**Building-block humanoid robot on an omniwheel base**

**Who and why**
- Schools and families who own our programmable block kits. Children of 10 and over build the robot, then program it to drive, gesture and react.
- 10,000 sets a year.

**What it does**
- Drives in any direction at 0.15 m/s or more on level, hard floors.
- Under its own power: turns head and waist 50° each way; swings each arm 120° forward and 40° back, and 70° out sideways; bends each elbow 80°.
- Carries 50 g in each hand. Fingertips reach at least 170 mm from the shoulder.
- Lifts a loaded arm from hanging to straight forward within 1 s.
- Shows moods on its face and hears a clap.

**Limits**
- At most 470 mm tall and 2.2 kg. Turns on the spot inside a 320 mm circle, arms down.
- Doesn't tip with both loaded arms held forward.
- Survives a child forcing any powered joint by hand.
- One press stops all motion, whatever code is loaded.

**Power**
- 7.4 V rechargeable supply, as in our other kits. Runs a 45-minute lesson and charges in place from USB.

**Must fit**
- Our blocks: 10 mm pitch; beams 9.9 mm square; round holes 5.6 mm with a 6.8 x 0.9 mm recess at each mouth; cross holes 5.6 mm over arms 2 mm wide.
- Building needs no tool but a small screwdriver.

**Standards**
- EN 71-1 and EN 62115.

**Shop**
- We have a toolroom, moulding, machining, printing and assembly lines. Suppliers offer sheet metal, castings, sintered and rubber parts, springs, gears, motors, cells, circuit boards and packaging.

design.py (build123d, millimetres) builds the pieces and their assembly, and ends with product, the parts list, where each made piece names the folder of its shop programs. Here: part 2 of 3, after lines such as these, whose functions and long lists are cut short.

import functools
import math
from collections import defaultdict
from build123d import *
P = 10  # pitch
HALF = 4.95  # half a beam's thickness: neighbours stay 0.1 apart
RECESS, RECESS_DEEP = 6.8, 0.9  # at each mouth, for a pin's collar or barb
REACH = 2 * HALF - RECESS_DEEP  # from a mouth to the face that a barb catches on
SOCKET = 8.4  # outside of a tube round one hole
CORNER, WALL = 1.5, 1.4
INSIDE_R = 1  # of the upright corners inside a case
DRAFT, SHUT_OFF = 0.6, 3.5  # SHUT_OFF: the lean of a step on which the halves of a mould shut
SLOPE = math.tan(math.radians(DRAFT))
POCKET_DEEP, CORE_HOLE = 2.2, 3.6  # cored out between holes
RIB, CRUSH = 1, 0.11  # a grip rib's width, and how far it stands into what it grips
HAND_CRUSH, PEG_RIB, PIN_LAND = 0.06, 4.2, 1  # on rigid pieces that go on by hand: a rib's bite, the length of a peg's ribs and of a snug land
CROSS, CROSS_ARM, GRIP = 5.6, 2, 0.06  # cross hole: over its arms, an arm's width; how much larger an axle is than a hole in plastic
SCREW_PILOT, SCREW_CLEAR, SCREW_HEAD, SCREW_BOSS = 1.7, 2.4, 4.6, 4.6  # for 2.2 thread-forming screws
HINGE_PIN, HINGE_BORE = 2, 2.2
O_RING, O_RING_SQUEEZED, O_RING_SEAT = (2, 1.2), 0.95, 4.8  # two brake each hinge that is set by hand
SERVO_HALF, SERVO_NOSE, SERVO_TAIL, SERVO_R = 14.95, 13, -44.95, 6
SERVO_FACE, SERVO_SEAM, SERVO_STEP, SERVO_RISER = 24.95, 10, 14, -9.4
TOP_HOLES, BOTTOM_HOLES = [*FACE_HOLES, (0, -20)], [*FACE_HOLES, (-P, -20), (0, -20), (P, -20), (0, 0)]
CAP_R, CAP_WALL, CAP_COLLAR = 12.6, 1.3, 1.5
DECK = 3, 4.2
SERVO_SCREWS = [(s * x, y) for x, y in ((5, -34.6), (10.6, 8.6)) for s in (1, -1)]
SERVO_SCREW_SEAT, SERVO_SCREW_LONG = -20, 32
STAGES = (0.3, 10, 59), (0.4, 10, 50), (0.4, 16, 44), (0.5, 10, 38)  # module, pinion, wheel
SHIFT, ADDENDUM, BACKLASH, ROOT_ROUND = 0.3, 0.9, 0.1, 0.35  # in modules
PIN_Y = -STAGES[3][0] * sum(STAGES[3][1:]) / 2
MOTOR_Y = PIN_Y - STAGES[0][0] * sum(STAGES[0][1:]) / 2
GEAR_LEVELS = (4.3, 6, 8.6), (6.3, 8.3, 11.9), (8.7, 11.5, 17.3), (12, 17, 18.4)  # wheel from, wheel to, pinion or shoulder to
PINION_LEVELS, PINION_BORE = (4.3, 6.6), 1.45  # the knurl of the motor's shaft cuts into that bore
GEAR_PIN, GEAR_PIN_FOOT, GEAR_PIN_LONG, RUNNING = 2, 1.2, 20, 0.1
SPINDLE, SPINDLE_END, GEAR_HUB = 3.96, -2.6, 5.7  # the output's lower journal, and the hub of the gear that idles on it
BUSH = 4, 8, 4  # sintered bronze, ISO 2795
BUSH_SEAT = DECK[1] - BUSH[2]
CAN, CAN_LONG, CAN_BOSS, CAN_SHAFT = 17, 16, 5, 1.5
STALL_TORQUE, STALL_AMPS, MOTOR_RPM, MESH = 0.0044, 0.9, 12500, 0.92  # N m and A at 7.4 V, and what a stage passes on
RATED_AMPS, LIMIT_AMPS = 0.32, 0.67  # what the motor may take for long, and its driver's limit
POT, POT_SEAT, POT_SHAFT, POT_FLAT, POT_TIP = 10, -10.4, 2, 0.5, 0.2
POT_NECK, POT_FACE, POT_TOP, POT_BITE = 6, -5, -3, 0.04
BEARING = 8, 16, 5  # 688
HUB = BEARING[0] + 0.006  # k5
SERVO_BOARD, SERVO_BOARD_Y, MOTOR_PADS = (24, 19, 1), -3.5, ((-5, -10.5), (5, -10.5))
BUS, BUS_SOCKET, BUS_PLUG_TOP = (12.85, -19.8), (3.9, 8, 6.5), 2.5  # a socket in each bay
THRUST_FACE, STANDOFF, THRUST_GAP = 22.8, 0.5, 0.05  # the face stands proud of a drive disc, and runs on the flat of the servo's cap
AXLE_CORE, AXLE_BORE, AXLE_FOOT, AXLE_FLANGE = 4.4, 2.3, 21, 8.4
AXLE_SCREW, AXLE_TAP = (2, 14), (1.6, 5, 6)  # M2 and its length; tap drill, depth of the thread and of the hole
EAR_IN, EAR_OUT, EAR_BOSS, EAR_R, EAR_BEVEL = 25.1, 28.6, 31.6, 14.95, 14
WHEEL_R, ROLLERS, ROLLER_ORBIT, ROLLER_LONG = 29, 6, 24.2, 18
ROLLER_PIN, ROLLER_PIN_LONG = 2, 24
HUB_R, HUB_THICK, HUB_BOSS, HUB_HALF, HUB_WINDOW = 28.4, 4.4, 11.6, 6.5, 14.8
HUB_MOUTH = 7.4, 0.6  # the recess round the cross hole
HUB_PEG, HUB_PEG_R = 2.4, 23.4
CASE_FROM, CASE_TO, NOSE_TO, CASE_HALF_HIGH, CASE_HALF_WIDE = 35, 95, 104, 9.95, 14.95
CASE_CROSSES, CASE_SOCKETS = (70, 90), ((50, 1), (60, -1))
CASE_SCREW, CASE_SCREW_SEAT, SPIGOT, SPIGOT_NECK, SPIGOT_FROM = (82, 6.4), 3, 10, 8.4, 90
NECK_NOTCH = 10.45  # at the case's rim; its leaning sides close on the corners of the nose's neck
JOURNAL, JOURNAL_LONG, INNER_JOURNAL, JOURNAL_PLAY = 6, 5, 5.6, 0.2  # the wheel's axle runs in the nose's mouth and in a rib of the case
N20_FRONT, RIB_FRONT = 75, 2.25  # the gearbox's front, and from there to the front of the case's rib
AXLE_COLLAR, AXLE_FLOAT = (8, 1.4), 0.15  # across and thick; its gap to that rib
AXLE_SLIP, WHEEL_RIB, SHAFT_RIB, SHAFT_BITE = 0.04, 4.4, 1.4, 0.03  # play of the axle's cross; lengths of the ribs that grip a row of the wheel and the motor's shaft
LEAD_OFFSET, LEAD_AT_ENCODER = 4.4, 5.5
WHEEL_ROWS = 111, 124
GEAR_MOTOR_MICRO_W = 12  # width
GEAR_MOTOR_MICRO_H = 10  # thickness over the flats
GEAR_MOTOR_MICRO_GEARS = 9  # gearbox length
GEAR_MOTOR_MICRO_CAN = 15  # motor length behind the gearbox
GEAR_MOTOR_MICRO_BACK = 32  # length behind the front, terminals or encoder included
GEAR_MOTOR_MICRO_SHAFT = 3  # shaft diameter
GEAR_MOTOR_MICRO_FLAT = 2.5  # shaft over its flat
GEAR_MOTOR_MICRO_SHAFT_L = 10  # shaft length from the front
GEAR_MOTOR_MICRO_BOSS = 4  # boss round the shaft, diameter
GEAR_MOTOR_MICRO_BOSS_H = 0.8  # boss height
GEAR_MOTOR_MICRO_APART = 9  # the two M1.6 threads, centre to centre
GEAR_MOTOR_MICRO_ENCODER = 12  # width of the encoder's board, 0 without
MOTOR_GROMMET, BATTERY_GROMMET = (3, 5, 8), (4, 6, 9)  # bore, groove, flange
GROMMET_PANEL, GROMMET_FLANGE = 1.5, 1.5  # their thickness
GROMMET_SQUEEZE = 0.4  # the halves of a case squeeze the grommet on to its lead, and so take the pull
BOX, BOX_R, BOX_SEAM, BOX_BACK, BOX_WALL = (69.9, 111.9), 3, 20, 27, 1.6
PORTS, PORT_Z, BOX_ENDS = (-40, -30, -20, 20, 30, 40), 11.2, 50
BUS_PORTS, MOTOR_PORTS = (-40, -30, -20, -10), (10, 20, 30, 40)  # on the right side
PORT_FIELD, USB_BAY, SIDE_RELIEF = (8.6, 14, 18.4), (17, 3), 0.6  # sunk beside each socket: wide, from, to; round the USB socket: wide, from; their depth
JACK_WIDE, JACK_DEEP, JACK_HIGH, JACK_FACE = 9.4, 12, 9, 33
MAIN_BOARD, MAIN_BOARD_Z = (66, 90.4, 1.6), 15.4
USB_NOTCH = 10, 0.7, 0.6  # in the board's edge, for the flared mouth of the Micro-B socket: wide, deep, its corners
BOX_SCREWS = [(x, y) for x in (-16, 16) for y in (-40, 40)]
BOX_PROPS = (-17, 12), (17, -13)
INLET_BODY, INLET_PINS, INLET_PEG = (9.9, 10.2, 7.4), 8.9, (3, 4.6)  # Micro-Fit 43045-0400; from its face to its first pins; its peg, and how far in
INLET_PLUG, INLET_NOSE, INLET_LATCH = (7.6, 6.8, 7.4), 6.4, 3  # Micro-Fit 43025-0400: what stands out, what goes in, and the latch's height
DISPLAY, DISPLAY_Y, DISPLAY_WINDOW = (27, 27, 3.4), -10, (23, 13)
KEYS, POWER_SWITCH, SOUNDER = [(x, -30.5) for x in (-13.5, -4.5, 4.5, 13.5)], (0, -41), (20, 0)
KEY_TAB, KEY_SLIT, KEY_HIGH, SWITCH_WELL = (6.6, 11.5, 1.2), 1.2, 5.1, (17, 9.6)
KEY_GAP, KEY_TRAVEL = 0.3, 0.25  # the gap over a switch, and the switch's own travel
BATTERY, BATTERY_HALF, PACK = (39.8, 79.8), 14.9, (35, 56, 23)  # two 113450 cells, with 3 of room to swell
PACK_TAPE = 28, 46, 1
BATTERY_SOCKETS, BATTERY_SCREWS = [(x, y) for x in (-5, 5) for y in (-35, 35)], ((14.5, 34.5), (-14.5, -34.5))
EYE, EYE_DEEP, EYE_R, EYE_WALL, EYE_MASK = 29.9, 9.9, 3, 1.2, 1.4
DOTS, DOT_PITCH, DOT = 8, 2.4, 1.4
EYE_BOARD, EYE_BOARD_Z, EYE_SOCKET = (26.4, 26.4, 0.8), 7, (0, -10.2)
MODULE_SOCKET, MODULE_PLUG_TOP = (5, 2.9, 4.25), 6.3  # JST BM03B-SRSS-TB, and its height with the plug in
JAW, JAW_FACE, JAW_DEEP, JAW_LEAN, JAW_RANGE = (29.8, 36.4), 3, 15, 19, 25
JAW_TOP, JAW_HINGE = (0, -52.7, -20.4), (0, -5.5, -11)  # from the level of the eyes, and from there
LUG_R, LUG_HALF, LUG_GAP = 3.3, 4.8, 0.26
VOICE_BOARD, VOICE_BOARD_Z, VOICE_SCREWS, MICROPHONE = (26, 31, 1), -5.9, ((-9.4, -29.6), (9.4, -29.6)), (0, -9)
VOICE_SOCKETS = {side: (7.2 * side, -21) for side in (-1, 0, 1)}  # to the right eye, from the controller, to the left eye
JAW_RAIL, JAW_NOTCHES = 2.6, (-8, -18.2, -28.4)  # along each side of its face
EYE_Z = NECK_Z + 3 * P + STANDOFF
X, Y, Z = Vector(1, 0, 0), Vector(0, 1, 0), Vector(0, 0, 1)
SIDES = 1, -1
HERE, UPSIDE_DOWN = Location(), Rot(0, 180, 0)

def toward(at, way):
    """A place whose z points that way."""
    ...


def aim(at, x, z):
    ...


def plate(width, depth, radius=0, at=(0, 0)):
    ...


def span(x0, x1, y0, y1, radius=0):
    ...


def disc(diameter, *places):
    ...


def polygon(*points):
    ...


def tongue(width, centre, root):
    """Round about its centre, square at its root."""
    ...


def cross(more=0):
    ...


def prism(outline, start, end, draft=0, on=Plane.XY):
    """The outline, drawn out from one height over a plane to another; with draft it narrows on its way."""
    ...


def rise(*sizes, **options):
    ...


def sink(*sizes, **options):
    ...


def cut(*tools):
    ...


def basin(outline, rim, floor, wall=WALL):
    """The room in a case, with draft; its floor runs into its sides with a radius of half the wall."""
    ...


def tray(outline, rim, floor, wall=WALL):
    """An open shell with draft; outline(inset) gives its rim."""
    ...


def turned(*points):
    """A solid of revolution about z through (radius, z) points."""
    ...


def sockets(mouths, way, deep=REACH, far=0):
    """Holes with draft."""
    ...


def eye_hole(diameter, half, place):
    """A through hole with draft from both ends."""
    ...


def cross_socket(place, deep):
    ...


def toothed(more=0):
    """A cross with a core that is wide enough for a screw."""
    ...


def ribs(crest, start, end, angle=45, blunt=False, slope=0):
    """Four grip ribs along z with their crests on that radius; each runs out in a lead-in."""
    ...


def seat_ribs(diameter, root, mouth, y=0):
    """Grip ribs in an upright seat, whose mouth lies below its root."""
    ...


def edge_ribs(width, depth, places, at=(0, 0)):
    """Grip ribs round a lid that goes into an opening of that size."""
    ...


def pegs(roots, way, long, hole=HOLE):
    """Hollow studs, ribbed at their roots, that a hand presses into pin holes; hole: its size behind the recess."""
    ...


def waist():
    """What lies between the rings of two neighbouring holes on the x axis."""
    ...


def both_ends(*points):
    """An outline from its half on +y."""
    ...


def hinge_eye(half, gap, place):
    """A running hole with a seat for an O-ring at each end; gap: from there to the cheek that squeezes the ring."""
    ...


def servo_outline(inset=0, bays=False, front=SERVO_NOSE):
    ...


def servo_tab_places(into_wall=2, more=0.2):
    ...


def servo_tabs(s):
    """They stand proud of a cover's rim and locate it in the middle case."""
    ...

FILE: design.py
def make_servo_top():
    shelf, roof, gears = SERVO_FACE - REACH, SERVO_FACE - WALL, GEAR_LEVELS[2][2] + 0.3
    opening = CAP_R - CAP_WALL - 1.15
    with BuildPart() as part:
        rise(servo_outline(bays=True), SERVO_SEAM, SERVO_STEP, DRAFT)
        rise(servo_outline(bays=True, front=SERVO_RISER), SERVO_SEAM, SERVO_FACE, DRAFT)
        rise(tongue(2 * (CAP_R - CAP_WALL - 0.05), (0, 0), (0, SERVO_RISER - 1)), SERVO_STEP, SERVO_STEP + CAP_COLLAR)
        with BuildPart(mode=Mode.SUBTRACT):
            rise(servo_outline(WALL, bays=True), SERVO_SEAM, SERVO_STEP - WALL, DRAFT)
            rise(servo_outline(WALL, bays=True, front=SERVO_RISER), SERVO_SEAM, roof, DRAFT)
            rise(tongue(2 * opening, (0, 0), (0, SERVO_RISER + 0.1)) & span(-P * 2, P * 2, SERVO_RISER + 0.1, 2 * P), SERVO_SEAM, SERVO_STEP + CAP_COLLAR, DRAFT)
            rise(span(-4.6, 4.6, PIN_Y, SERVO_RISER + 1), SERVO_SEAM, gears, DRAFT)
            with BuildSketch(mode=Mode.PRIVATE) as solid_end:
                add(span(-2 * P, 2 * P, -5 * P, -25.4))
                add(tongue(SOCKET + 0.2, (0, -20), (0, -30)))
            sink(solid_end.sketch, roof, shelf, DRAFT)
            sink(tongue(GEAR_PIN + 2.6, (0, PIN_Y), (0, SERVO_RISER - 0.5)), roof, gears, DRAFT)
            for tab in servo_tab_places():
                sink(tab, roof, SERVO_SEAM, DRAFT)
        add(servo_tabs(1))
        add([prism(disc(SCREW_BOSS, place), top, DECK[1], DRAFT) for place, top in zip(SERVO_SCREWS, [shelf] * 2 + [SERVO_SEAM] * 2)])
        for x, y in SERVO_SCREWS[2:]:
            rise(tongue(SCREW_BOSS + 0.2, (x, y), (x + math.copysign(2, x), y + 2)), SERVO_STEP - 0.5, SERVO_SEAM, DRAFT)
        cut(*sockets([(x, y, SERVO_FACE) for x, y in TOP_HOLES], -Z), prism(disc(CORE_HOLE, *SERVO_SCREWS[:2]), SERVO_FACE, shelf + WALL, DRAFT))
        cut(prism(disc(SCREW_PILOT + 0.08, *SERVO_SCREWS), DECK[1], SERVO_STEP - 1.2, DRAFT), prism(disc(GEAR_PIN + 0.02, (0, PIN_Y)), gears, GEAR_PIN_FOOT + GEAR_PIN_LONG + 0.3))
    return part.part


def make_servo_cap():
    seat = GEAR_LEVELS[3][2]
    top = seat + BEARING[2]
    mouth = span(-2 * P, 2 * P, SERVO_RISER + 0.05, 2 * P)
    with BuildPart() as part:
        rise(tongue(2 * CAP_R, (0, 0), (0, -2 * P)), SERVO_STEP, SERVO_FACE, DRAFT)
        fillet(part.faces().sort_by(Axis.Z)[-1].edges(), 1)
        with BuildPart(mode=Mode.SUBTRACT) as room:  # round the bearing's seat
            rise(tongue(2 * (CAP_R - CAP_WALL), (0, 0), (0, -3 * P)), SERVO_STEP, top, DRAFT)
            sink(disc(BEARING[1] + 2.3), top, seat, DRAFT)
            fillet(room.faces().sort_by(Axis.Z)[-1].edges(), CAP_WALL / 2)
        add(prism(mouth, SERVO_STEP, SERVO_FACE + 1, DRAFT), mode=Mode.INTERSECT)
        add(turned((0, seat), (BEARING[1] / 2 + 0.3, seat), (BEARING[1] / 2 + 0.02, seat + 0.3), (BEARING[1] / 2 - 0.025, top), (6.8, top), (6.8, top + 0.3), (BEARING[0] / 2 + 0.3, top + 0.3), (BEARING[0] / 2 + 0.3, SERVO_FACE), (0, SERVO_FACE)), mode=Mode.SUBTRACT)
        add(seat_ribs(BEARING[1], top, seat))
    return part.part


def teeth(stage, wheel, angle):
    """The outline of a stage's wheel or pinion, 20 degrees, with a tooth at that angle.
    Each flank is an arc through three points of the involute, and the roots are fully round."""
    module, count, shift = STAGES[stage][0], STAGES[stage][1 + wheel], -SHIFT if wheel else SHIFT
    pitch, pressure = module * count / 2, math.radians(20)
    base, tip, root = pitch * math.cos(pressure), pitch + module * (ADDENDUM + shift), pitch - module * (1.25 - shift)
    involute = lambda a: math.tan(a) - a
    half = lambda r: (math.pi / 2 + 2 * shift * math.tan(pressure) - BACKLASH) / count + involute(pressure) - involute(math.acos(min(base / r, 1)))
    at = lambda k, r, s: Vector(r, 0).rotate(Axis.Z, angle + 360 * k / count + s * math.degrees(half(r)))
    foot, edges = root + ROOT_ROUND * module, []
    start = base if base > foot + 0.1 * module else foot
    for k in range(count):
        edges += [Edge.make_three_point_arc(at(k, start, s), at(k, (start + tip) / 2, s), at(k, tip, s)) for s in SIDES]
        edges += [Edge.make_line(at(k, foot, s), at(k, start, s)) for s in SIDES if foot < start]
        edges += [Edge.make_line(at(k, tip, -1), at(k, tip, 1)), Edge.make_three_point_arc(at(k, foot, 1), at(k + 0.5, root, 0), at(k + 1, foot, -1))]
    return Face(Wire(edges))


def compound_gear(stage, wheel_angle, pinion_angle, shaft):
    """A stage's wheel with the next stage's pinion on it, drawn at its height in the servo."""
    low, middle, high = GEAR_LEVELS[stage]
    with BuildPart() as part:
        add([prism(teeth(stage, True, wheel_angle), low, middle), prism(teeth(stage + 1, False, pinion_angle), middle, high)])
        sink(disc(shaft + RUNNING), low, high)
    return part.part


def make_motor_pinion():
    with BuildPart() as part:
        rise(teeth(0, False, 0), *PINION_LEVELS)
        sink(disc(PINION_BORE), 0, P)
    return part.part


def make_first_gear():
    return compound_gear(0, -90, 0, GEAR_PIN)


def make_second_gear():
    """It idles on the output's spindle. Its hub stands on the bush, and keeps it off the first gear's face."""
    foot, low = DECK[1] + 0.1, GEAR_LEVELS[1][0]
    with BuildPart() as part:
        add(compound_gear(1, -90, 0, SPINDLE))
        rise(disc(GEAR_HUB), foot, low)
        sink(disc(SPINDLE + RUNNING), foot, low)
    return part.part


def make_third_gear():
    low = GEAR_LEVELS[2][0]
    with BuildPart() as part:
        add(compound_gear(2, 90 + 180 / STAGES[2][2], 0, GEAR_PIN))
        cut(turned((2.8, low), (7, low), (6.8, low + 1.4), (3, low + 1.4)))
    return part.part


def d_shape(diameter, flat):
    """Round, with a flat toward +y that far from the axis."""
    with BuildSketch() as outline:
        Circle(diameter / 2)
        add(span(-P, P, flat, P), mode=Mode.SUBTRACT)
    return outline.sketch


def make_output_gear():
    """Its wheel lies between two bearings: the 688 on its hub, and the bush on its spindle. The potentiometer is keyed in the spindle's end, and carries nothing."""
    low, high, shoulder = GEAR_LEVELS[3]
    r, journal = HUB / 2, SPINDLE / 2
    (drill, thread, deep), socket = AXLE_TAP, POT_TIP + 0.3 - SPINDLE_END
    with BuildPart() as part:
        rise(teeth(3, True, -90), low, high)
        add(turned((0, high), (r + 0.9, high), (r + 0.9, shoulder), (r, shoulder), (r, SERVO_FACE - 0.3), (r - 0.3, SERVO_FACE), (0, SERVO_FACE)))
        add(turned((0, low), (journal, low), (journal, SPINDLE_END + 0.3), (journal - 0.3, SPINDLE_END), (0, SPINDLE_END)))
        cut(turned((3, low), (7.4, low), (7.2, low + 3), (3.2, low + 3)), prism(d_shape(POT_SHAFT + 0.06, POT_FLAT), SPINDLE_END, POT_TIP + 0.3))
        for angle in (225, 315):  # two ribs press the plastic shaft on to the flat, so that the angle is read without play
            add(Rot(0, 0, angle) * Pos(POT_SHAFT / 2 - POT_BITE + RIB / 2, 0, POT_TIP + 0.3) * UPSIDE_DOWN * turned((0, 0), (RIB / 2, 0), (RIB / 2, socket - 0.6), (0.3, socket), (0, socket)))
        sink(toothed(2 * SLOPE * (SERVO_FACE - AXLE_FOOT)), SERVO_FACE, AXLE_FOOT, DRAFT)
        cut(prism(disc(AXLE_SCREW[0]), AXLE_FOOT, AXLE_FOOT - thread), prism(disc(drill), AXLE_FOOT, AXLE_FOOT - deep))
    return part.part


def make_servo_motor():
    with BuildPart() as part:
        rise(disc(CAN), DECK[0] - CAN_LONG, DECK[0])
        chamfer(part.edges().filter_by(GeomType.CIRCLE), 0.4)
        rise(disc(CAN_BOSS), *DECK)
        add([prism(plate(0.4, 1.6, at=(s * 5, 4)), DECK[0] - CAN_LONG, 1.5 - CAN_LONG) for s in SIDES])  # terminals
        sink(disc(CAN_SHAFT + 0.04), -P, P)
    return part.part


def make_servo_motor_shaft():
    # Its end is knurled for the pinion, and drawn plain
    with BuildPart() as part:
        rise(disc(CAN_SHAFT), 0.1 - P, PINION_LEVELS[1])
    return part.part


def make_potentiometer():
    with BuildPart() as part:
        rise(plate(POT, POT, 1), POT_SEAT, POT_FACE)
        rise(disc(POT_NECK), POT_FACE, POT_TOP)
        sink(disc(POT_SHAFT + 0.04), -8, P)
    return part.part


def make_potentiometer_shaft():
    with BuildPart() as part:
        rise(disc(POT_SHAFT), -7.9, SPINDLE_END - 0.3)
        rise(d_shape(POT_SHAFT, POT_FLAT), SPINDLE_END - 0.3, POT_TIP)
    return part.part


def ring(inside, outside, high):
    with BuildPart() as part:
        rise(disc(outside), 0, high)
        sink(disc(inside), 0, high)
    return part.part


def make_bearing_inner():
    return ring(BEARING[0], 10.6, BEARING[2])


def make_bearing_outer():
    return ring(10.7, BEARING[1], BEARING[2])


def make_output_bush():
    with BuildPart() as part:
        add(ring(*BUSH))
        chamfer(part.edges().filter_by(GeomType.CIRCLE), 0.2)
    return part.part


def dowel(diameter, long):
    """ISO 2338; hardened, ISO 8734."""
    # The hinge pins have a knurl at one end, and are drawn plain
    r, lead = diameter / 2, diameter / 10
    return turned((0, 0), (r - lead, 0), (r, lead), (r, long - lead), (r - lead, long), (0, long))


def screw(long):
    """Thread-forming pan head screw, 2.2."""
    with BuildPart() as part:
        add(turned((0, -long), (0.2, -long), (1.1, 1.76 - long), (1.1, 0), (2.1, 0), (2.1, 1.06), (1.4, 1.8), (0, 1.8)))
        cut(prism(plate(2.2, 0.5), 0.7, 2), prism(plate(0.5, 2.2), 0.7, 2))
    return part.part


def make_axle_screw():
    """Pan head screw, ISO 7045."""
    r, long = AXLE_SCREW[0] / 2, AXLE_SCREW[1]
    with BuildPart() as part:
        add(turned((0, -long), (r - 0.25, -long), (r, 0.25 - long), (r, 0), (2 * r, 0), (2 * r, 0.7), (1.2 * r, 1.6), (0, 1.6)))
        cut(prism(plate(2, 0.5), 0.6, 2), prism(plate(0.5, 2), 0.6, 2))
    return part.part


def o_ring():
    inside, cord = O_RING
    with BuildPart() as part:
        Torus((inside + cord) / 2, cord / 2)
    return part.part


def grommet(bore, groove, flange):
    """Its panel lies under z = 0."""
    with BuildPart() as part:
        with Locations((0, 0, GROMMET_FLANGE / 2), (0, 0, -GROMMET_PANEL - GROMMET_FLANGE / 2)):
            Cylinder(flange / 2, GROMMET_FLANGE)
        fillet(part.edges(), 0.4 * GROMMET_FLANGE)
        rise(disc(groove), -GROMMET_PANEL, 0)
        sink(disc(bore), -P, P)
        fillet(part.edges().filter_by(GeomType.CIRCLE).filter_by(lambda e: abs(e.radius - bore / 2) < 0.01), 0.2 * GROMMET_FLANGE)
    return part.part


def board(size, at=(0, 0), holes=()):
    with BuildPart() as part:
        rise(plate(*size[:2], 2, at), 0, size[2])
        if holes:
            sink(disc(SCREW_CLEAR, *holes), 0, size[2])
    return part.part


def make_servo_board():
    """It lies face down; an arm on each side of the motor carries a bus socket."""
    width, depth, thickness = SERVO_BOARD
    with BuildPart() as part:
        with BuildSketch() as outline:
            Rectangle(width, depth)
            add([span(s * 9, s * 13.4, 3 - depth / 2, BUS[1] - SERVO_BOARD_Y - 4.6) for s in SIDES])
            fillet(outline.vertices(), 0.6)
        extrude(amount=thickness)
    return part.part


def make_bus_socket():
    """Upright, on a foot that lifts it over the cover's rim."""
    width, depth, height = BUS_SOCKET
    with BuildPart() as part:
        rise(span(-width / 2, 0.5, -depth / 2, depth / 2), 0, 0.5)
        rise(plate(width, depth), 0.5, height)
        sink(bus_key(), height, 2)
    return part.part


def bus_place(side):
    """The two sockets of a servo stand back to back."""
    return Pos(side * BUS[0], BUS[1], POT_SEAT) * Rot(0, 0, 90 - 90 * side)


def bus_key():
    return polygon((-1.4, -3.4), (0.6, -3.4), (1.4, -2.6), (1.4, 2.6), (0.6, 3.4), (-1.4, 3.4))


def make_bus_plug():
    with BuildPart() as part:
        rise(bus_key(), 2, BUS_SOCKET[2])
        rise(plate(3.4, 7.6), BUS_SOCKET[2], BUS_PLUG_TOP - POT_SEAT)
    return part.part


# Wheel motor: x runs out along the outrigger, the case splits at z = 0


def case_holes(s):
    return sockets([(x, s * CASE_HALF_HIGH, P) for x, side in CASE_SOCKETS if side == s], -s * Y, REACH + 0.1)


def case_outline(inset):
    return span(CASE_FROM + 0.05 + inset, CASE_TO - inset, inset - CASE_HALF_HIGH, CASE_HALF_HIGH - inset)


def case_notches():
    """In the rim: at the front one for the nose's neck, at the back one for the lead and one for air."""
    neck = span(CASE_TO - 2, CASE_TO + 2 * P, -NECK_NOTCH / 2, NECK_NOTCH / 2)
    leads = disc(MOTOR_GROMMET[1] - GROMMET_SQUEEZE, (LEAD_OFFSET, 0), (-LEAD_OFFSET, 0))
    return [prism(neck, 0, SPIGOT_NECK / 2, SHUT_OFF), prism(leads, CASE_FROM + 2, CASE_FROM - 2 * P, on=Plane.YZ)]


def make_motor_case():
    """Two alike, face to face."""
    floor, (screw_x, screw_y) = CASE_HALF_WIDE - WALL, CASE_SCREW
    gears, wide, deep = N20_FRONT - GEAR_MOTOR_MICRO_GEARS, GEAR_MOTOR_MICRO_W / 2 + JOURNAL_PLAY / 2 + 0.02, GEAR_MOTOR_MICRO_H / 2
    rooms = (CASE_FROM + 0.05 + WALL, gears - 1.25), (gears + 1.05, N20_FRONT - 0.85), (N20_FRONT + RIB_FRONT, CASE_TO - WALL)
    with BuildPart() as part:
        rise(case_outline(0), 0, CASE_HALF_WIDE, DRAFT)
        with BuildPart(mode=Mode.SUBTRACT):  # the two ribs between the rooms trap the gearbox, and let it follow the axle
            add([basin(span(x0, x1, WALL - CASE_HALF_HIGH, CASE_HALF_HIGH - WALL, INSIDE_R), 0, floor) for x0, x1 in rooms])
            sink(disc(SOCKET, *[(x, 0) for x in CASE_CROSSES]), floor, deep + 0.5, DRAFT)
            for s, width in ((1, 6.8), (-1, SCREW_BOSS)):
                sink(tongue(width, (screw_x, s * (screw_y + 0.1)), (screw_x, s * P)), floor, 0, DRAFT)
            for x, s in CASE_SOCKETS:
                sink(span(x - SOCKET / 2, x + SOCKET / 2, s * (CASE_HALF_HIGH - REACH), s * 2 * P), floor, P - SOCKET / 2, DRAFT)
        sink(span(gears - 0.06, N20_FRONT + 0.06, -wide, wide), 0, deep, DRAFT)
        sink(disc(2 * wide + 0.2) & plate(2 * P, 2 * deep + 0.2), gears - 2, gears, on=Plane.YZ)
        sink(disc(INNER_JOURNAL + JOURNAL_PLAY), N20_FRONT - 1, N20_FRONT + 3, on=Plane.YZ)  # the axle's inner bearing
        cut(*case_notches(), *case_holes(1), *case_holes(-1), *[cross_socket(aim((x, 0, CASE_HALF_WIDE), X, -Z), 8.2) for x in CASE_CROSSES])
        cut(prism(disc(RECESS + 0.6, *[(x, 0) for x in CASE_CROSSES]), CASE_HALF_WIDE, CASE_HALF_WIDE - 0.5), prism(disc(SCREW_PILOT + 0.08, (screw_x, -screw_y)), 0, 8, DRAFT))
        cut(prism(disc(SCREW_HEAD + 0.1, CASE_SCREW), CASE_HALF_WIDE, CASE_SCREW_SEAT, DRAFT), prism(disc(SCREW_CLEAR, CASE_SCREW), 0, CASE_SCREW_SEAT))
    return part.part


def nose_groove(s):
    """The case's front wall lies in it."""
    return prism(span(s * SPIGOT_NECK / 2, s * 3 * P, -SPIGOT / 2 - 1, SPIGOT / 2 + 1), 0, -WALL - 0.1)


def make_motor_nose():
    """About the axle, from the case's front at z = 0: its mouth is the wheel's outer bearing."""
    front, back, r = NOSE_TO - CASE_TO, SPIGOT_FROM - CASE_TO, (JOURNAL + JOURNAL_PLAY) / 2
    with BuildPart() as part:
        tray(lambda inset: plate(2 * (CASE_HALF_WIDE - inset), 2 * (CASE_HALF_HIGH - 0.1 - inset), max(2 - inset, INSIDE_R)), 0, front)
        root = SPIGOT + 2 * SLOPE * front
        rise(plate(root, root, 1.5), front - 1, back, DRAFT)
        cut(nose_groove(1), nose_groove(-1), turned((0, back), (r + 0.2, back), (r + 0.05, front - JOURNAL_LONG), (r, front - 0.3), (r + 0.3, front), (0, front)))
    return part.part


def make_wheel_axle():
    """Along z, at its distance from the middle of the base. Its collars pass the thrust to the case both ways, so the motor's shaft carries torque only."""
    start, end, tip = N20_FRONT + 1.1, N20_FRONT + GEAR_MOTOR_MICRO_SHAFT_L + 0.2, WHEEL_ROWS[1] + HUB_HALF - 1.5
    flat, socket = GEAR_MOTOR_MICRO_FLAT - GEAR_MOTOR_MICRO_SHAFT / 2, GEAR_MOTOR_MICRO_SHAFT + 0.06
    (collar, thick), thrust, floor = AXLE_COLLAR, N20_FRONT + RIB_FRONT + AXLE_FLOAT, end + 0.3
    with BuildPart() as part:
        add(turned((0, start), (INNER_JOURNAL / 2, start), (INNER_JOURNAL / 2, end + 1), (4, end + 1), (4, end + 2.6), (0, end + 2.6)))
        rise(disc(collar), thrust, thrust + thick)  # it lands on the case's rib when the wheel is pushed on
        rise(cross(-AXLE_SLIP), end + 2.6, SPIGOT_FROM - 0.2 - thick)
        rise(disc(collar), SPIGOT_FROM - 0.2 - thick, SPIGOT_FROM - 0.2)  # keeps the axle in
        rise(cross(-AXLE_SLIP), SPIGOT_FROM - 0.2, tip)
        rise(disc(JOURNAL), NOSE_TO - JOURNAL_LONG - 0.3, WHEEL_ROWS[0] - HUB_HALF + HUB_MOUTH[1])  # the outer journal; the wheel stops on its end
        for middle in WHEEL_ROWS:  # they grip each row of the wheel at the waist of its hole
            add(ribs(CROSS / 2 + HAND_CRUSH, middle - WHEEL_RIB / 2, middle + WHEEL_RIB / 2, angle=0))
        cut(prism(d_shape(socket, flat), start, floor), prism(disc(socket), start, start + 0.6))  # for the N20's D shaft
        for angle in (225, 315):  # two short ribs press the shaft's end on to the flat
            rib = turned((0, 0), (RIB / 2, 0), (RIB / 2, SHAFT_RIB), (0.3, SHAFT_RIB + 0.6), (0, SHAFT_RIB + 0.6))
            add(Rot(0, 0, angle) * Pos(GEAR_MOTOR_MICRO_SHAFT / 2 - SHAFT_BITE + RIB / 2, 0, floor) * UPSIDE_DOWN * rib)
    return part.part


def make_gear_motor_micro_motor():
    end = -GEAR_MOTOR_MICRO_GEARS - GEAR_MOTOR_MICRO_CAN
    top = Align.CENTER, Align.CENTER, Align.MAX
    with BuildPart() as motor:
        Box(GEAR_MOTOR_MICRO_W, GEAR_MOTOR_MICRO_H, 1.5, align=top)  # front plate
        with Locations((0, 0, -GEAR_MOTOR_MICRO_GEARS + 1)):
            Box(GEAR_MOTOR_MICRO_W, GEAR_MOTOR_MICRO_H, 1, align=top)
        with Locations((GEAR_MOTOR_MICRO_W / 2 - 1.1, 1.1 - GEAR_MOTOR_MICRO_H / 2, -0.5), (1.1 - GEAR_MOTOR_MICRO_W / 2, GEAR_MOTOR_MICRO_H / 2 - 1.1, -0.5)):
            Cylinder(1, GEAR_MOTOR_MICRO_GEARS - 1, align=top)  # posts between the plates
        with Locations((-1.8, -1.8, 0.8 - GEAR_MOTOR_MICRO_GEARS)):
            Cylinder(2.9, 3.2, align=(Align.CENTER, Align.CENTER, Align.MIN))  # a middle gear
        Cylinder(GEAR_MOTOR_MICRO_BOSS / 2, GEAR_MOTOR_MICRO_BOSS_H, align=(Align.CENTER, Align.CENTER, Align.MIN))
        Cylinder(GEAR_MOTOR_MICRO_SHAFT / 2 + 0.03, 4, mode=Mode.SUBTRACT)
        with Locations((-GEAR_MOTOR_MICRO_APART / 2, 0, 0), (GEAR_MOTOR_MICRO_APART / 2, 0, 0)):
            Cylinder(0.8, 4, mode=Mode.SUBTRACT)
        with BuildSketch(Plane.XY.offset(-GEAR_MOTOR_MICRO_GEARS)):
            Circle(GEAR_MOTOR_MICRO_W / 2)
            Rectangle(GEAR_MOTOR_MICRO_W + 1, GEAR_MOTOR_MICRO_H, mode=Mode.INTERSECT)
        extrude(amount=-GEAR_MOTOR_MICRO_CAN)
        with Locations((0, 0, end)):
            Cylinder(2.5, 1, align=top)  # rear bearing
        with Locations((-4, 0, end), (4, 0, end)):
            Box(0.4, 1.8, 3, align=top)  # terminals
        if GEAR_MOTOR_MICRO_ENCODER:
            with Locations((0, 0, end - 2)):
                Box(GEAR_MOTOR_MICRO_ENCODER, GEAR_MOTOR_MICRO_H, 1, align=top)
                Cylinder(0.5, 4, align=top)
            with Locations((0, 0, -GEAR_MOTOR_MICRO_BACK)):
                Cylinder(3.8, 3, align=(Align.CENTER, Align.CENTER, Align.MIN))  # magnet on the motor's rear shaft
    return motor.part


def make_gear_motor_micro_shaft():
    with BuildPart() as shaft:
        with Locations((0, 0, -4.5)):
            Cylinder(GEAR_MOTOR_MICRO_SHAFT / 2, GEAR_MOTOR_MICRO_SHAFT_L + 4.5, align=(Align.CENTER, Align.CENTER, Align.MIN))
        with Locations((0, GEAR_MOTOR_MICRO_FLAT - GEAR_MOTOR_MICRO_SHAFT / 2, GEAR_MOTOR_MICRO_BOSS_H + 0.2)):
            Box(GEAR_MOTOR_MICRO_SHAFT, GEAR_MOTOR_MICRO_SHAFT, GEAR_MOTOR_MICRO_SHAFT_L, align=(Align.CENTER, Align.MIN, Align.MIN), mode=Mode.SUBTRACT)
        with BuildSketch(Plane.XY.offset(-4.5)):
            Circle(3.3)
            with PolarLocations(3.5, 22):
                Rectangle(0.9, 0.5)  # teeth of the last gear
        extrude(amount=2.8)
    return shaft.part


# Omniwheel

ROLLER_PLACES = [Rot(0, 0, 360 * k / ROLLERS) * aim((ROLLER_ORBIT, 0, 0), X, Y) for k in range(ROLLERS)]


def hub_pegs(start):
    return [tuple(Vector(HUB_PEG_R, 0).rotate(Axis.Z, start + 120 * k))[:2] for k in range(3)]


def roller_grooves():
    return [place * prism(disc(ROLLER_PIN), -ROLLER_PIN_LONG / 2 - 0.1, ROLLER_PIN_LONG / 2 + 0.1) for place in ROLLER_PLACES]


def make_hub_plate():
    """Two alike, located by their pegs and welded face to face, trap the pins of one row of rollers."""
    with BuildSketch() as star:
        Circle(HUB_R)
        with PolarLocations(0, ROLLERS):
            add(both_ends((HUB_WINDOW, 4.4), (16, 6.4), (19.8, ROLLER_LONG / 2 + 0.15), (3 * P, ROLLER_LONG / 2 + 0.15)), mode=Mode.SUBTRACT)
    with BuildSketch() as openings:  # between the swept spokes
        with PolarLocations(0, ROLLERS):
            add(polygon((4.4, 3), (HUB_WINDOW - 2.8, -4.5), (HUB_WINDOW - 2.8, 5.1)))
        fillet(openings.vertices(), 1)
    with BuildPart() as part:
        rise(star.sketch, 0, HUB_THICK, 1)
        add(prism(disc(2 * HUB_R + 0.8), 0, HUB_THICK + 1, 16), mode=Mode.INTERSECT)
        sink(openings.sketch, HUB_THICK, 0, 2)
        add([prism(disc(HUB_BOSS), HUB_THICK, HUB_HALF), prism(disc(HUB_PEG - 0.1, *hub_pegs(30)), 0, -2.6)])
        cut(cross_socket(aim((0, 0, HUB_HALF), X, -Z), HUB_HALF), prism(disc(HUB_PEG, *hub_pegs(-30)), 0, 2.9), *roller_grooves())
        sink(disc(HUB_MOUTH[0]), HUB_HALF, HUB_HALF - HUB_MOUTH[1])
    return part.part


def make_roller():
    end = ROLLER_LONG / 2
    rim, hole = math.sqrt(WHEEL_R**2 - end**2) - ROLLER_ORBIT, ROLLER_PIN / 2 + 0.12
    with BuildPart() as part:
        with BuildSketch(Plane.XZ):
            with BuildLine():
                ThreePointArc((rim, -end), (WHEEL_R - ROLLER_ORBIT, 0), (rim, end))
                Polyline((rim, end), (hole + SLOPE * end, end), (hole, 0), (hole + SLOPE * end, -end), (rim, -end))
            make_face()
        revolve(axis=Axis.Z)
    return part.part


# Controller


def port(more=0):
    """The mouth of a latching socket, in y and z: the latch lies toward -z."""
    return polygon(*[(s * (y + more), z + math.copysign(more, z)) for s in SIDES for y, z in ((3.7, 3), (3.7, -1), (2.4, -1), (2.4, -2.4), (1.3, -2.4), (1.3, -3.8))[::s]])


def box_outline(inset):
    return plate(BOX[0] - 2 * inset, BOX[1] - 2 * inset, BOX_R - inset)


def box_side_holes(s):
    """Pin holes with the pocket between them, the sockets' mouths, and in the middle the USB socket's slot on the left, the battery plug's window on the right."""
    side, (field, field_from, field_to) = s * BOX[0] / 2, PORT_FIELD
    sunk = lambda outline, deep: prism(outline, side, side - s * deep, on=Plane.YZ)
    ports, through = PORTS if s > 0 else BUS_PORTS + MOTOR_PORTS, BOX_WALL + 0.3
    cuts = [sunk(Pos(y, PORT_Z) * port(0.2), through) for y in ports]
    cuts += [sunk(span(y - field / 2, y + field / 2, field_from, field_to), SIDE_RELIEF) for y in ports]
    cuts += [sunk(Pos(y, P) * Rot(0, 0, 90) * waist(), POCKET_DEEP) for y in (-BOX_ENDS, BOX_ENDS)]
    if s > 0:
        cuts += [sunk(span(-USB_BAY[0] / 2, USB_BAY[0] / 2, USB_BAY[1], BOX_SEAM), SIDE_RELIEF), sunk(span(-5.8, 5.8, 11.6, MAIN_BOARD_Z, 1), through)]
    else:
        half = INLET_PLUG[1] / 2 + 0.4
        cuts.append(sunk(span(-half, half, MAIN_BOARD_Z - INLET_PLUG[2] - INLET_LATCH - 0.4, MAIN_BOARD_Z + 0.4, 0.4), through))
    return sockets([(side, y, z) for y in (-BOX_ENDS, BOX_ENDS) for z in (5, 15)], -s * X, REACH + 0.1) + cuts


def make_controller_base():
    holes = [(x, s * BOX_ENDS) for x in (-P, P) for s in SIDES]
    with BuildPart() as part:
        rise(box_outline(0), BOX_SEAM, 0.05, DRAFT)
        with BuildPart(mode=Mode.SUBTRACT):
            add(basin(box_outline(BOX_WALL), BOX_SEAM, BOX_WALL, BOX_WALL))
            cut(*[prism(span(s * 26, s * 40, t * 45.7, t * 60), 0, BOX_SEAM, DRAFT) for s in SIDES for t in SIDES])
            cut(*[prism(tongue(SOCKET + 0.2, (x, y), (x, 1.2 * y)), 0, REACH + 0.05, DRAFT) for x, y in holes])
            sink(disc(SCREW_BOSS + 0.6, *BOX_SCREWS), 0, MAIN_BOARD_Z, DRAFT)
            sink(disc(3.2, *BOX_PROPS), 0, MAIN_BOARD_Z, DRAFT)
        cut(*sockets([(x, y, 0.05) for x, y in holes], Z), *box_side_holes(1), *box_side_holes(-1), prism(disc(SCREW_PILOT + 0.1, *BOX_SCREWS), MAIN_BOARD_Z, 3, DRAFT))
    return part.part


def key_field():
    width, long, _ = KEY_TAB
    (x, y), reach = KEYS[-1], width / 2 + KEY_SLIT
    return span(-x - reach, x + reach, y - reach, y + long)


def key_slits():
    """They free a sprung tab over each key; a post under it reaches down to the switch."""
    width, long, _ = KEY_TAB
    with BuildSketch() as slits:
        add(key_field())
        add([tongue(width, (x, y), (x, y + long)) for x, y in KEYS], mode=Mode.SUBTRACT)
    return slits.sketch


def switch_well(inset):
    """A funnel that lets a fingertip down to the power switch."""
    deep = MAIN_BOARD_Z + MAIN_BOARD[2] + KEY_HIGH + 0.4
    with BuildPart() as well:
        for (width, depth), z in ((SWITCH_WELL, BOX_BACK), ((9.6, 5.2), deep)):
            with BuildSketch(Plane.XY.offset(z)):
                add(plate(width - 2 * inset, depth - 2 * inset, 1 - inset, POWER_SWITCH))
        loft()
    return well.part

def make_controller_lid():
    board_top = MAIN_BOARD_Z + MAIN_BOARD[2]
    with BuildPart() as part:
        rise(box_outline(0), BOX_SEAM, BOX_BACK, DRAFT)
        fillet(part.faces().sort_by(Axis.Z)[-1].edges(), 2.4)
        cut(basin(box_outline(BOX_WALL), BOX_SEAM, BOX_BACK - BOX_WALL, BOX_WALL))
        add([prism(disc(7, *BOX_SCREWS), BOX_BACK - 1, board_top + 3.4, DRAFT), prism(disc(5.2, *BOX_SCREWS), board_top + 3.4, board_top, DRAFT)])
        for s in SIDES:  # tabs that locate it
            inner = [size / 2 - BOX_WALL - 0.05 for size in BOX]
            add([prism(tab, BOX_SEAM, BOX_SEAM - 1.5, 4) for tab in (plate(1.2, 6, at=(s * (inner[0] - 0.6), 0)), plate(6, 1.2, at=(0, s * (inner[1] - 0.6))))])
            add([prism(rib, BOX_BACK - 1.2, BOX_SEAM, DRAFT) for rib in (plate(2, 6.4, at=(s * (inner[0] - 0.4), 0)), plate(6.4, 2, at=(0, s * (inner[1] - 0.4))))])
        vents = [(SOUNDER[0] + x, SOUNDER[1] + y) for x, y in ((0, 0), (3, 0), (-3, 0), (0, 3), (0, -3))]
        openings = [plate(*DISPLAY_WINDOW, 1, (0, DISPLAY_Y)), key_slits(), disc(1.6, *vents)]
        cut(*[prism(opening, BOX_BACK, BOX_BACK - BOX_WALL) for opening in openings])
        sink(key_field(), BOX_BACK - KEY_TAB[2], BOX_BACK - BOX_WALL)
        add([prism(disc(3, *KEYS), BOX_BACK - 1, board_top + KEY_HIGH + KEY_GAP, DRAFT), prism(disc(4.4, *KEYS[:-1]), BOX_BACK, BOX_BACK + 0.4)])
        rise(plate(4.6, 4.6, 0.6, KEYS[-1]), BOX_BACK, BOX_BACK + 0.9)  # the stop key is square, and stands higher
        sink(span(BOX[0] / 2 - SIDE_RELIEF, BOX[0], -USB_BAY[0] / 2, USB_BAY[0] / 2), BOX_BACK, BOX_SEAM, DRAFT)  # the USB socket's bay runs on through the lid
        add(switch_well(-1.4) & prism(box_outline(0), 0, BOX_BACK - 1))
        cut(switch_well(0))
        cut(prism(disc(SCREW_HEAD + 0.1, *BOX_SCREWS), BOX_BACK, board_top + 4.8, DRAFT), prism(disc(SCREW_CLEAR + 0.1, *BOX_SCREWS), board_top, board_top + 4.8, DRAFT))
    return part.part


def make_main_board():
    edge, (wide, deep, corner) = MAIN_BOARD[0] / 2, USB_NOTCH
    with BuildPart() as part:
        add(board(MAIN_BOARD, holes=BOX_SCREWS))
        sink(span(edge - deep, edge + P, -wide / 2, wide / 2, corner), 0, MAIN_BOARD[2])
        sink(disc(INLET_PEG[0], (INLET_PEG[1] - JACK_FACE, 0)), 0, MAIN_BOARD[2])
    return part.part


def make_socket():
    """Six-way latching socket; its mouth looks along +x, and it hangs under the board."""
    with BuildPart() as part:
        rise(span(-JACK_DEEP, 0, -JACK_WIDE / 2, JACK_WIDE / 2), MAIN_BOARD_Z - PORT_Z, MAIN_BOARD_Z - PORT_Z - JACK_HIGH)
        sink(port(), 0, -8, on=Plane.YZ)
    return part.part


def make_plug():
    with BuildPart() as part:
        rise(port(), -8, 3, on=Plane.YZ)
        rise(plate(8, 6, 1.5, (0, 0.6)), 3, 9, on=Plane.YZ)
    return part.part


def inlet_key():
    """In y and z; two corners are cut off, so that it goes in one way only."""
    return polygon((-2.8, -2.8), (1.8, -2.8), (2.8, -1.8), (2.8, 1.8), (1.8, 2.8), (-2.8, 2.8))


def make_battery_socket():
    """Its mouth looks along +x; it hangs under the board, and its peg stands in it."""
    long, wide, high = INLET_BODY
    with BuildPart() as part:
        rise(plate(wide, high), -long, 0, on=Plane.YZ)
        rise(disc(INLET_PEG[0] - 0.1, (-INLET_PEG[1], 0)), high / 2, high / 2 + MAIN_BOARD[2])
        sink(inlet_key(), 0, -INLET_NOSE, on=Plane.YZ)
    return part.part


def make_battery_plug():
    long, wide, high = INLET_PLUG
    under = -high / 2 - INLET_LATCH
    with BuildPart() as part:
        rise(inlet_key(), -INLET_NOSE, 0, on=Plane.YZ)
        rise(plate(wide, high, 0.4), 0, long, on=Plane.YZ)
        rise(span(1, 2.4, -1.6, 1.6), -high / 2, under)
        rise(span(-4, long, -1.6, 1.6), under + 1.1, under)  # the latch's lever, without its hook
    return part.part


def make_display():
    with BuildPart() as part:
        rise(plate(*DISPLAY[:2], 1), 3.6, 4.8)
        rise(plate(DISPLAY[0], 19), 4.8, 3.6 + DISPLAY[2])
        rise(plate(10.2, 2.5, at=(0, 12)), 0, 3.6)  # four-pin header
    return part.part


# Battery


def battery_outline(inset):
    return plate(BATTERY[0] - 2 * inset, BATTERY[1] - 2 * inset, max(2 - inset, INSIDE_R))


def make_battery_case():
    """Two alike, face to face."""
    floor, pilots = BATTERY_HALF - WALL, [(-x, y) for x, y in BATTERY_SCREWS]
    with BuildPart() as part:
        rise(battery_outline(0), 0, BATTERY_HALF, DRAFT)
        with BuildPart(mode=Mode.SUBTRACT):
            add(basin(battery_outline(WALL), 0, floor))
            cut(*[prism(tongue(SOCKET + 0.2, (x, y), (x, 1.2 * y)), floor, BATTERY_HALF - REACH, DRAFT) for x, y in BATTERY_SOCKETS])
            for places, r in ((BATTERY_SCREWS, 3.5), (pilots, 2.3)):
                cut(*[prism(span(x - math.copysign(r, x), 2 * x, y - math.copysign(r, y), 2 * y, r - 0.4), floor, 0, DRAFT) for x, y in places])
        cut(*sockets([(x, y, BATTERY_HALF) for x, y in BATTERY_SOCKETS], -Z), prism(disc(SCREW_PILOT + 0.08, *pilots), 0, P, DRAFT))
        cut(prism(disc(SCREW_HEAD + 0.1, *BATTERY_SCREWS), BATTERY_HALF, CASE_SCREW_SEAT, DRAFT), prism(disc(SCREW_CLEAR, *BATTERY_SCREWS), 0, CASE_SCREW_SEAT))
        sink(disc(BATTERY_GROMMET[1] - GROMMET_SQUEEZE), BATTERY[1] / 2 - 3, BATTERY[1] / 2, on=Plane.XZ)  # for the lead
    return part.part


def make_battery_pack():
    with BuildPart() as part:
        Box(*PACK)
        fillet(part.edges().filter_by(Axis.Y), 2.5)
    return part.part


def make_pack_tape():
    with BuildPart() as part:
        Box(*PACK_TAPE)
    return part.part


# Eye: its back lies on z = 0


def make_eye_case():
    with BuildPart() as part:
        tray(lambda inset: plate(EYE - 2 * inset, EYE - 2 * inset, EYE_R - inset), EYE_DEEP, 0, EYE_WALL)
        add([prism(span(s * 12.2, s * 14.2, y - 0.8, y + 0.8), 1, EYE_BOARD_Z, DRAFT) for s in SIDES for y in (-8, 8)])  # ledges under the board
        add(pegs([(s * P / 2, P, 0) for s in SIDES], -Z, 6.5))
        sink(plate(8, 4.4, 1, EYE_SOCKET), 0, EYE_WALL)  # for the leads
    return part.part


def make_eye_mask():
    opening = EYE - 2 * EYE_WALL
    with BuildPart() as part:
        with BuildSketch():
            RectangleRounded(opening - 0.1, opening - 0.1, EYE_R - EYE_WALL)
            add(edge_ribs(opening, opening, (-P, P)))
            with GridLocations(DOT_PITCH, DOT_PITCH, DOTS, DOTS):
                Circle(DOT / 2, mode=Mode.SUBTRACT)
        extrude(amount=EYE_MASK)
        with BuildSketch():  # a ridge holds the board down, and leaves room for its LEDs
            RectangleRounded(EYE_BOARD[0] - 0.6, EYE_BOARD[1] - 0.6, 2)
            RectangleRounded(EYE_BOARD[0] - 2.6, EYE_BOARD[1] - 2.6, 1, mode=Mode.SUBTRACT)
        extrude(amount=EYE_BOARD_Z + EYE_BOARD[2] + EYE_MASK - EYE_DEEP)
    return part.part


def make_eye_board():
    return board(EYE_BOARD)


def module_key():
    return polygon((-2, -0.9), (2, -0.9), (2, 0.3), (1.4, 0.9), (-1.4, 0.9), (-2, 0.3))


def make_module_socket():
    with BuildPart() as part:
        rise(plate(*MODULE_SOCKET[:2]), 0, MODULE_SOCKET[2])
        sink(module_key(), MODULE_SOCKET[2], 0.6)
    return part.part


def make_module_plug():
    with BuildPart() as part:
        rise(module_key(), 0.6, MODULE_SOCKET[2])
        rise(plate(*MODULE_SOCKET[:2]), MODULE_SOCKET[2], MODULE_PLUG_TOP)
    return part.part


# Jaw, which is the voice module: the top edge of its face lies on the x axis, the face looks along +z


def jaw_outline(inset):
    return plate(JAW[0] - 2 * inset, JAW[1] - 2 * inset, 2.4 - min(inset, 2), (0, -JAW[1] / 2))


def make_jaw_face():
    with BuildPart() as part:
        tray(jaw_outline, -JAW_FACE, 0, 1.6)
        chamfer(part.faces().sort_by(Axis.Z)[-1].edges(), 0.6)
        with BuildPart():  # the ribbed lip that presses into the back
            rise(jaw_outline(WALL + 0.05), -JAW_FACE + 0.5, -JAW_FACE - 1.4)
            rise(edge_ribs(JAW[0] - 2 * WALL, JAW[1] - 2 * WALL, (-P, P), (0, -JAW[1] / 2)), -JAW_FACE, -JAW_FACE - 1.4)
            rise(jaw_outline(WALL + 0.1), -JAW_FACE, -1)
            sink(jaw_outline(WALL + 1.1), -1, -JAW_FACE - 1.4)
        with BuildSketch() as relief:
            with Locations((0, -22.5)):
                SlotOverall(23, 15)
                SlotOverall(21, 13, mode=Mode.SUBTRACT)
            add(disc(7, MICROPHONE))
            add(disc(5, MICROPHONE), mode=Mode.SUBTRACT)
            for s in SIDES:  # a seam sets off the rail along each side, which has three notches
                add(plate(0.8, JAW[1] + 2, at=(s * (JAW[0] / 2 - JAW_RAIL), -JAW[1] / 2)))
                add([plate(2 * JAW_RAIL, 2.4, at=(s * JAW[0] / 2, y)) for y in JAW_NOTCHES])
        extrude(amount=-0.5, mode=Mode.SUBTRACT)
        sink(disc(2, MICROPHONE), 0, -2)
    return part.part


def make_jaw_back():
    (_, hinge_y, hinge_z), (x, y) = JAW_HINGE, VOICE_SOCKETS[1]
    floor, notch = hinge_z + LUG_R + 0.3, LUG_HALF + LUG_GAP + SLOPE * (JAW_DEEP + hinge_z)
    with BuildSketch() as room:  # round the housing of the notch
        add(jaw_outline(WALL))
        add(span(-notch - WALL, notch + WALL, -15.5, 2), mode=Mode.SUBTRACT)
        fillet(room.vertices().filter_by_position(Axis.X, -P, P), INSIDE_R)
    with BuildPart() as part:
        rise(jaw_outline(0), -JAW_FACE, -JAW_DEEP, DRAFT)
        with BuildPart(mode=Mode.SUBTRACT):
            rise(jaw_outline(WALL), -JAW_FACE, VOICE_BOARD_Z, DRAFT)
            add(basin(room.sketch, -JAW_FACE, WALL - JAW_DEEP))
            cut(*[prism(tongue(SCREW_BOSS, (u, v), (2 * u, v)), -JAW_DEEP, VOICE_BOARD_Z, DRAFT) for u, v in VOICE_SCREWS])
        cut(basin(span(-notch, notch, -14, 2, INSIDE_R), -JAW_DEEP, floor, 2 * LUG_GAP))  # the notch for the carrier's lug
        sink(disc(HINGE_PIN - 0.04, (hinge_y, hinge_z)), -2 * P, 2 * P, on=Plane.YZ)
        cut(prism(disc(SCREW_PILOT + 0.08, *VOICE_SCREWS), VOICE_BOARD_Z, 1.2 - JAW_DEEP, DRAFT), prism(plate(2 * x + 6.4, 6, 1, (0, y - 1)), -JAW_DEEP, WALL - JAW_DEEP))
        sink(plate(5, 2.8, 1, MICROPHONE), VOICE_BOARD_Z, floor)  # room for the microphone's solder joints
    return part.part


def make_voice_board():
    return board(VOICE_BOARD, (0, -JAW[1] / 2), VOICE_SCREWS)


def make_microphone():
    return turned((0, 0), (3, 0), (3, 2.7), (2.2, 2.7), (2.2, 2.9), (0, 2.9))


CARRIER = Vector(0, -20, EYE_Z - 4 * P)  # its pin holes, between the cheeks
JAW_PLACE = Pos(0, 0, EYE_Z) * Pos(JAW_TOP) * Rot(90 + JAW_LEAN, 0, 0)


def carrier_holes(s):
    return sockets([(s * SERVO_HALF, 0, 0)], -s * X, P)


def make_jaw_carrier():
    """A tube between the cheeks, and a blade from it to the jaw's hinge. The jaw rests on the blade and opens as far as its nose."""
    seen = lambda point, turn=0: tuple((JAW_PLACE * Pos(JAW_HINGE) * Rot(-turn, 0, 0) * Pos(point)).position - CARRIER)[1:]
    hinge, back, floor = seen((0, 0, 0)), -JAW_DEEP - JAW_HINGE[2], LUG_R + 0.3
    top = P + HALF
    with BuildSketch() as blade:
        add(disc(2 * LUG_R, hinge))
        add(polygon(hinge, *[seen(point, JAW_RANGE) for point in ((0, 0, floor), (0, 4, floor), (0, 4, 1), (0, 1, -2))]))
        add(polygon(seen((0, 0, 0.6)), seen((0, -7, back + 0.4)), seen((0, -8, back)), seen((0, -12.5, back)), (-3, -3), (3, -3), (3, top), (-15.2, top), (-17.6, top + 3)))
    with BuildPart() as part:
        add([prism(disc(2 * HALF), 0, s * SERVO_HALF, DRAFT, Plane.YZ) for s in SIDES])
        add([prism(blade.sketch, 0, s * LUG_HALF, DRAFT, Plane.YZ) for s in SIDES])
        with BuildSketch(mode=Mode.PRIVATE) as hollow:
            add(polygon((1.4, top - 1.6), (-13.2, top - 1.6), (-11.4, 8.4), (-5.4, 3.6), (-2.6, 5.4), (1.4, 5.6)))
        cut(*carrier_holes(1), *carrier_holes(-1), *[prism(hollow.sketch, s * LUG_HALF, s * 0.9, DRAFT, Plane.YZ) for s in SIDES])
        cut(eye_hole(3, P, toward((0, 0, 0), X)), *hinge_eye(LUG_HALF, LUG_GAP, toward((0, *hinge), X)))
    return part.part


# Putting it together

places, bodies = defaultdict(list), defaultdict(list, base=[])
joins, order, joints, couples, drives, stops, tools, wheels, limbs = [], [], [], [], [], [], [], [], []
frames = {}  # the groups by their names
SNAP, FRICTION, ORANGE_PIN = "Snap pin", "Friction pin", "Orange pin"


def numbers(vector):
    return [round(v, 3) + 0.0 for v in vector]


class Group:
    """Pieces that are put together aside. at: where its own coordinates lie; body: what it moves with."""

    def __init__(self, name, body, at=HERE):
        self.name, self.body, self.at, self.steps = name, body, at, []
        frames[name] = self

    def point(self, *point):
        return numbers((self.at * Pos(*point)).position)

    def way(self, way):
        return numbers((self.at * Pos(way)).position - self.at.position)

    def copy(self, piece, at=HERE, body=None):
        places[piece].append(self.at * at)
        name = f"{piece}-{len(places[piece])}"
        bodies[body or self.body].append(name)
        return name

    def step(self, copies, way=None, travel=12):
        """way: where they come from."""
        self.steps.append({"put": copies, **({"from": self.way(way), "travel": travel} if way else {})})

    def pin(self, way, pins, body=None):
        """Puts in the pins that the next piece goes on to; pins: (piece, middle, the two copies that it joins)."""
        copies = [self.copy(piece, toward(middle, way), body) for piece, middle, *_ in pins]
        joins.extend([copy, other, "snap" if piece == SNAP else "press"] for copy, (piece, _, *others) in zip(copies, pins) for other in others)
        if copies:
            self.step(copies, way)

    def put(self, piece, at=HERE, way=None, pins=(), travel=12, body=None, **held):
        """One piece. pins: (piece, middle, the copy that holds it); held: press, solder ... = the copies that it is joined to."""
        name = self.copy(piece, at, body)
        self.pin(way, [(*pin, name) for pin in pins], body)
        self.step([name], way, travel)
        joins.extend([name, other, how] for how, others in held.items() for other in others)
        return name

    def take(self, group, way=None, pins=(), travel=12, body=None):
        self.pin(way, pins, body)
        order.append({"group": group.name, "steps": group.steps})
        self.step(["@" + group.name], way, travel)

    def bolts(self, piece, heads, way, body=None, **held):
        """Headed pins, pushed in from outside; held: press, snap = the copies that they are joined to."""
        pins = [self.copy(piece, toward(head, -way), body) for head in heads]
        self.step(pins, way, 22)
        joins.extend([pin, other, how] for pin in pins for how, others in held.items() for other in others)

    def plug(self, piece, at, jack, path, unit=None):
        """A plug goes into its socket; path: its moves from its place outward. unit: the group in whose coordinates these are given."""
        unit = unit or self
        name = unit.copy(piece, at)
        self.steps.append({"put": [name], "path": [unit.way(move) for move in path]})
        joins.append([name, jack, "press"])  # each has a latch or a friction lock, whose hook is not drawn

    def brakes(self, middle, axis, cheek):
        """An O-ring at each end of a hinge's eye; cheek: how far from the middle it is pressed."""
        return [self.put("O-ring", toward(Vector(middle) + s * axis * (cheek - O_RING_SQUEEZED / 2), axis), s * axis) for s in SIDES]

    def screws(self, piece, seats, way, travel, body=None):
        self.step([self.copy(piece, toward(seat, way), body) for seat in seats], way, travel)

    def hinge(self, name, on, moves, at, axis, **more):
        joints.append({"name": name, "type": "hinge", "on": on, "moves": moves, "at": self.point(*at), "axis": self.way(axis), **more})


RATIO = math.prod(wheel / pinion for _, pinion, wheel in STAGES)  # 308


def servo(joint, at, on, moves, axis, span, turn=0, case_moves=False, **more):
    """A servo and its joint. axis: +1 or -1 along the output; turn: how far the output stands turned in the case."""
    case, output = (moves, on) if case_moves else (on, moves)
    g = Group(f"{joint} servo", case, at)
    g.hinge(joint, on, moves, (0, 0, 0), axis * Z, range=list(span), **more)
    g.middle = g.put("Servo middle")
    g.put("Output bush", Pos(0, 0, BUSH_SEAT), Z, press=[g.middle])
    g.put("Gear pin", Pos(0, PIN_Y, GEAR_PIN_FOOT), Z, press=[g.middle])

    train = [("Motor pinion", "rotor", MOTOR_Y), ("First gear", "gear 1", PIN_Y), ("Second gear", "gear 2", 0), ("Third gear", "gear 3", PIN_Y)]
    ratios = [-wheel / pinion for _, pinion, wheel in STAGES]
    motor = Group(f"{joint} motor", case, at)  # the pinion is pressed on first, flush with the shaft's end, while its far end stands on an anvil
    can, shaft = motor.copy("Servo motor", Pos(0, MOTOR_Y)), motor.copy("Servo motor shaft", Pos(0, MOTOR_Y), f"{joint} rotor")
    motor.step([can, shaft])
    gear_on = lambda group, k: group.put(train[k][0], Pos(0, train[k][2]) * Rot(0, 0, turn * math.prod(ratios[k:])), Z, travel=20, body=f"{joint} {train[k][1]}")
    gears = [gear_on(motor, 0)]
    g.take(motor, -Z, travel=22)
    joins.extend([[can, g.middle, "press"], [gears[0], shaft, "press"]])
    gears += [gear_on(g, k) for k in (1, 2, 3)]  # the first and third idle on the pin, the second on the output's spindle

    spindle, seat = Group(f"{joint} output", output, at), Pos(0, 0, GEAR_LEVELS[3][2])  # the bearing is pressed on before the gear goes in
    g.output, g.turned = spindle.put("Output gear", Rot(0, 0, turn)), at * Rot(0, 0, turn)
    inner, outer = spindle.copy("Bearing inner ring", seat), spindle.copy("Bearing outer ring", seat, case)
    spindle.step([inner, outer], Z)
    joins.append([inner, g.output, "press"])
    g.take(spindle, Z, travel=26)
    drive, driver, sense = joint, g.output, -axis if case_moves else axis
    for (_, name, y), gear, ratio in list(zip(train, gears, ratios))[::-1]:
        g.hinge(f"{joint} {name}", case, f"{joint} {name}", (0, y, 0), Z)
        couples.append({"follows": f"{joint} {name}", "drive": drive, "ratio": sense * ratio, "between": [gear, driver]})
        drive, driver, sense = f"{joint} {name}", gear, 1

    cover = Group(f"{joint} cover", case, at)
    g.top = cover.put("Servo top")
    cover.put("Servo cap", way=Z, weld=[g.top], press=[outer])  # by ultrasound; the ridge that melts is not drawn
    g.take(cover, Z, travel=22)

    sensor = Group(f"{joint} sensor", case, at)  # it goes in when all pressing is done
    pcb = sensor.put("Servo board", Pos(0, SERVO_BOARD_Y, POT_SEAT) * Rot(0, 180, 0))
    pot, wiper = sensor.copy("Potentiometer"), sensor.copy("Potentiometer shaft", Rot(0, 0, turn), output)
    sensor.step([pot, wiper], Z)
    g.jacks = {s: sensor.put("Bus socket", bus_place(s), Z, solder=[pcb]) for s in SIDES}
    g.take(sensor, -Z, travel=26)
    joins.extend([[pot, pcb, "solder"], [pot, g.middle, "press"], [wiper, g.output, "press"]])
    g.bottom = g.put("Servo bottom", way=-Z)
    g.screws("Servo screw", [(x, y, SERVO_SCREW_SEAT) for x, y in SERVO_SCREWS], -Z, 40)
    # The driver's current limit sets the peak, and a joint that is forced harder gives way. At the rated torque the motor loses 0.84 W;
    # the board reads its current and its warmth, allows more for two seconds, and switches off at 70 C
    rated, peak = (round(STALL_TORQUE * amps / STALL_AMPS * RATIO * MESH ** len(STAGES), 2) for amps in (RATED_AMPS, LIMIT_AMPS))
    drives.append({"joint": joint, "by": [can, shaft], "rated": rated, "peak": peak, "speed": round(6 * MOTOR_RPM / RATIO)})
    return g


def bus_plug(g, joint, side, sideways=False):
    """Into a servo's socket: down its recess from the face."""
    unit = frames[f"{joint} servo"]
    g.plug("Bus plug", bus_place(side), unit.jacks[side], [6 * Z, 5 * P * side * X] if sideways else [5 * P * Z], unit)


def drive_axle(g, unit, driven, body):
    """Pressed into a disc or an ear, keyed in a servo's output, and screwed to the output."""
    at = g.at.inverse() * unit.turned
    out = (at * Pos(Z)).position - at.position
    g.put("Drive axle", at, out, travel=14, body=body, press=[driven])
    g.screws("Axle screw", [(at * Pos(0, 0, EAR_BOSS - RECESS_DEEP)).position], out, 20, body)


def with_disc(unit, body):
    blue = unit.put("Blue disc", unit.at.inverse() * unit.turned * Pos(0, 0, 3 * P + STANDOFF), Z, body=body)
    drive_axle(unit, unit, blue, body)
    return blue


def hood(kind, name, body, at):
    """A fender or shoulder guard: two halves on a tube; x runs outward from their end holes."""
    g = Group(name, body, at)
    right = g.put(f"{kind} right", Pos(0, -P) * Rot(0, 0, -90))
    tube = g.put("White tube", toward((3 * P, 0, P), Y), Y, press=[right])
    return g, right, g.put(f"{kind} left", Pos(0, P) * Rot(0, 0, -90), Y, press=[tube])
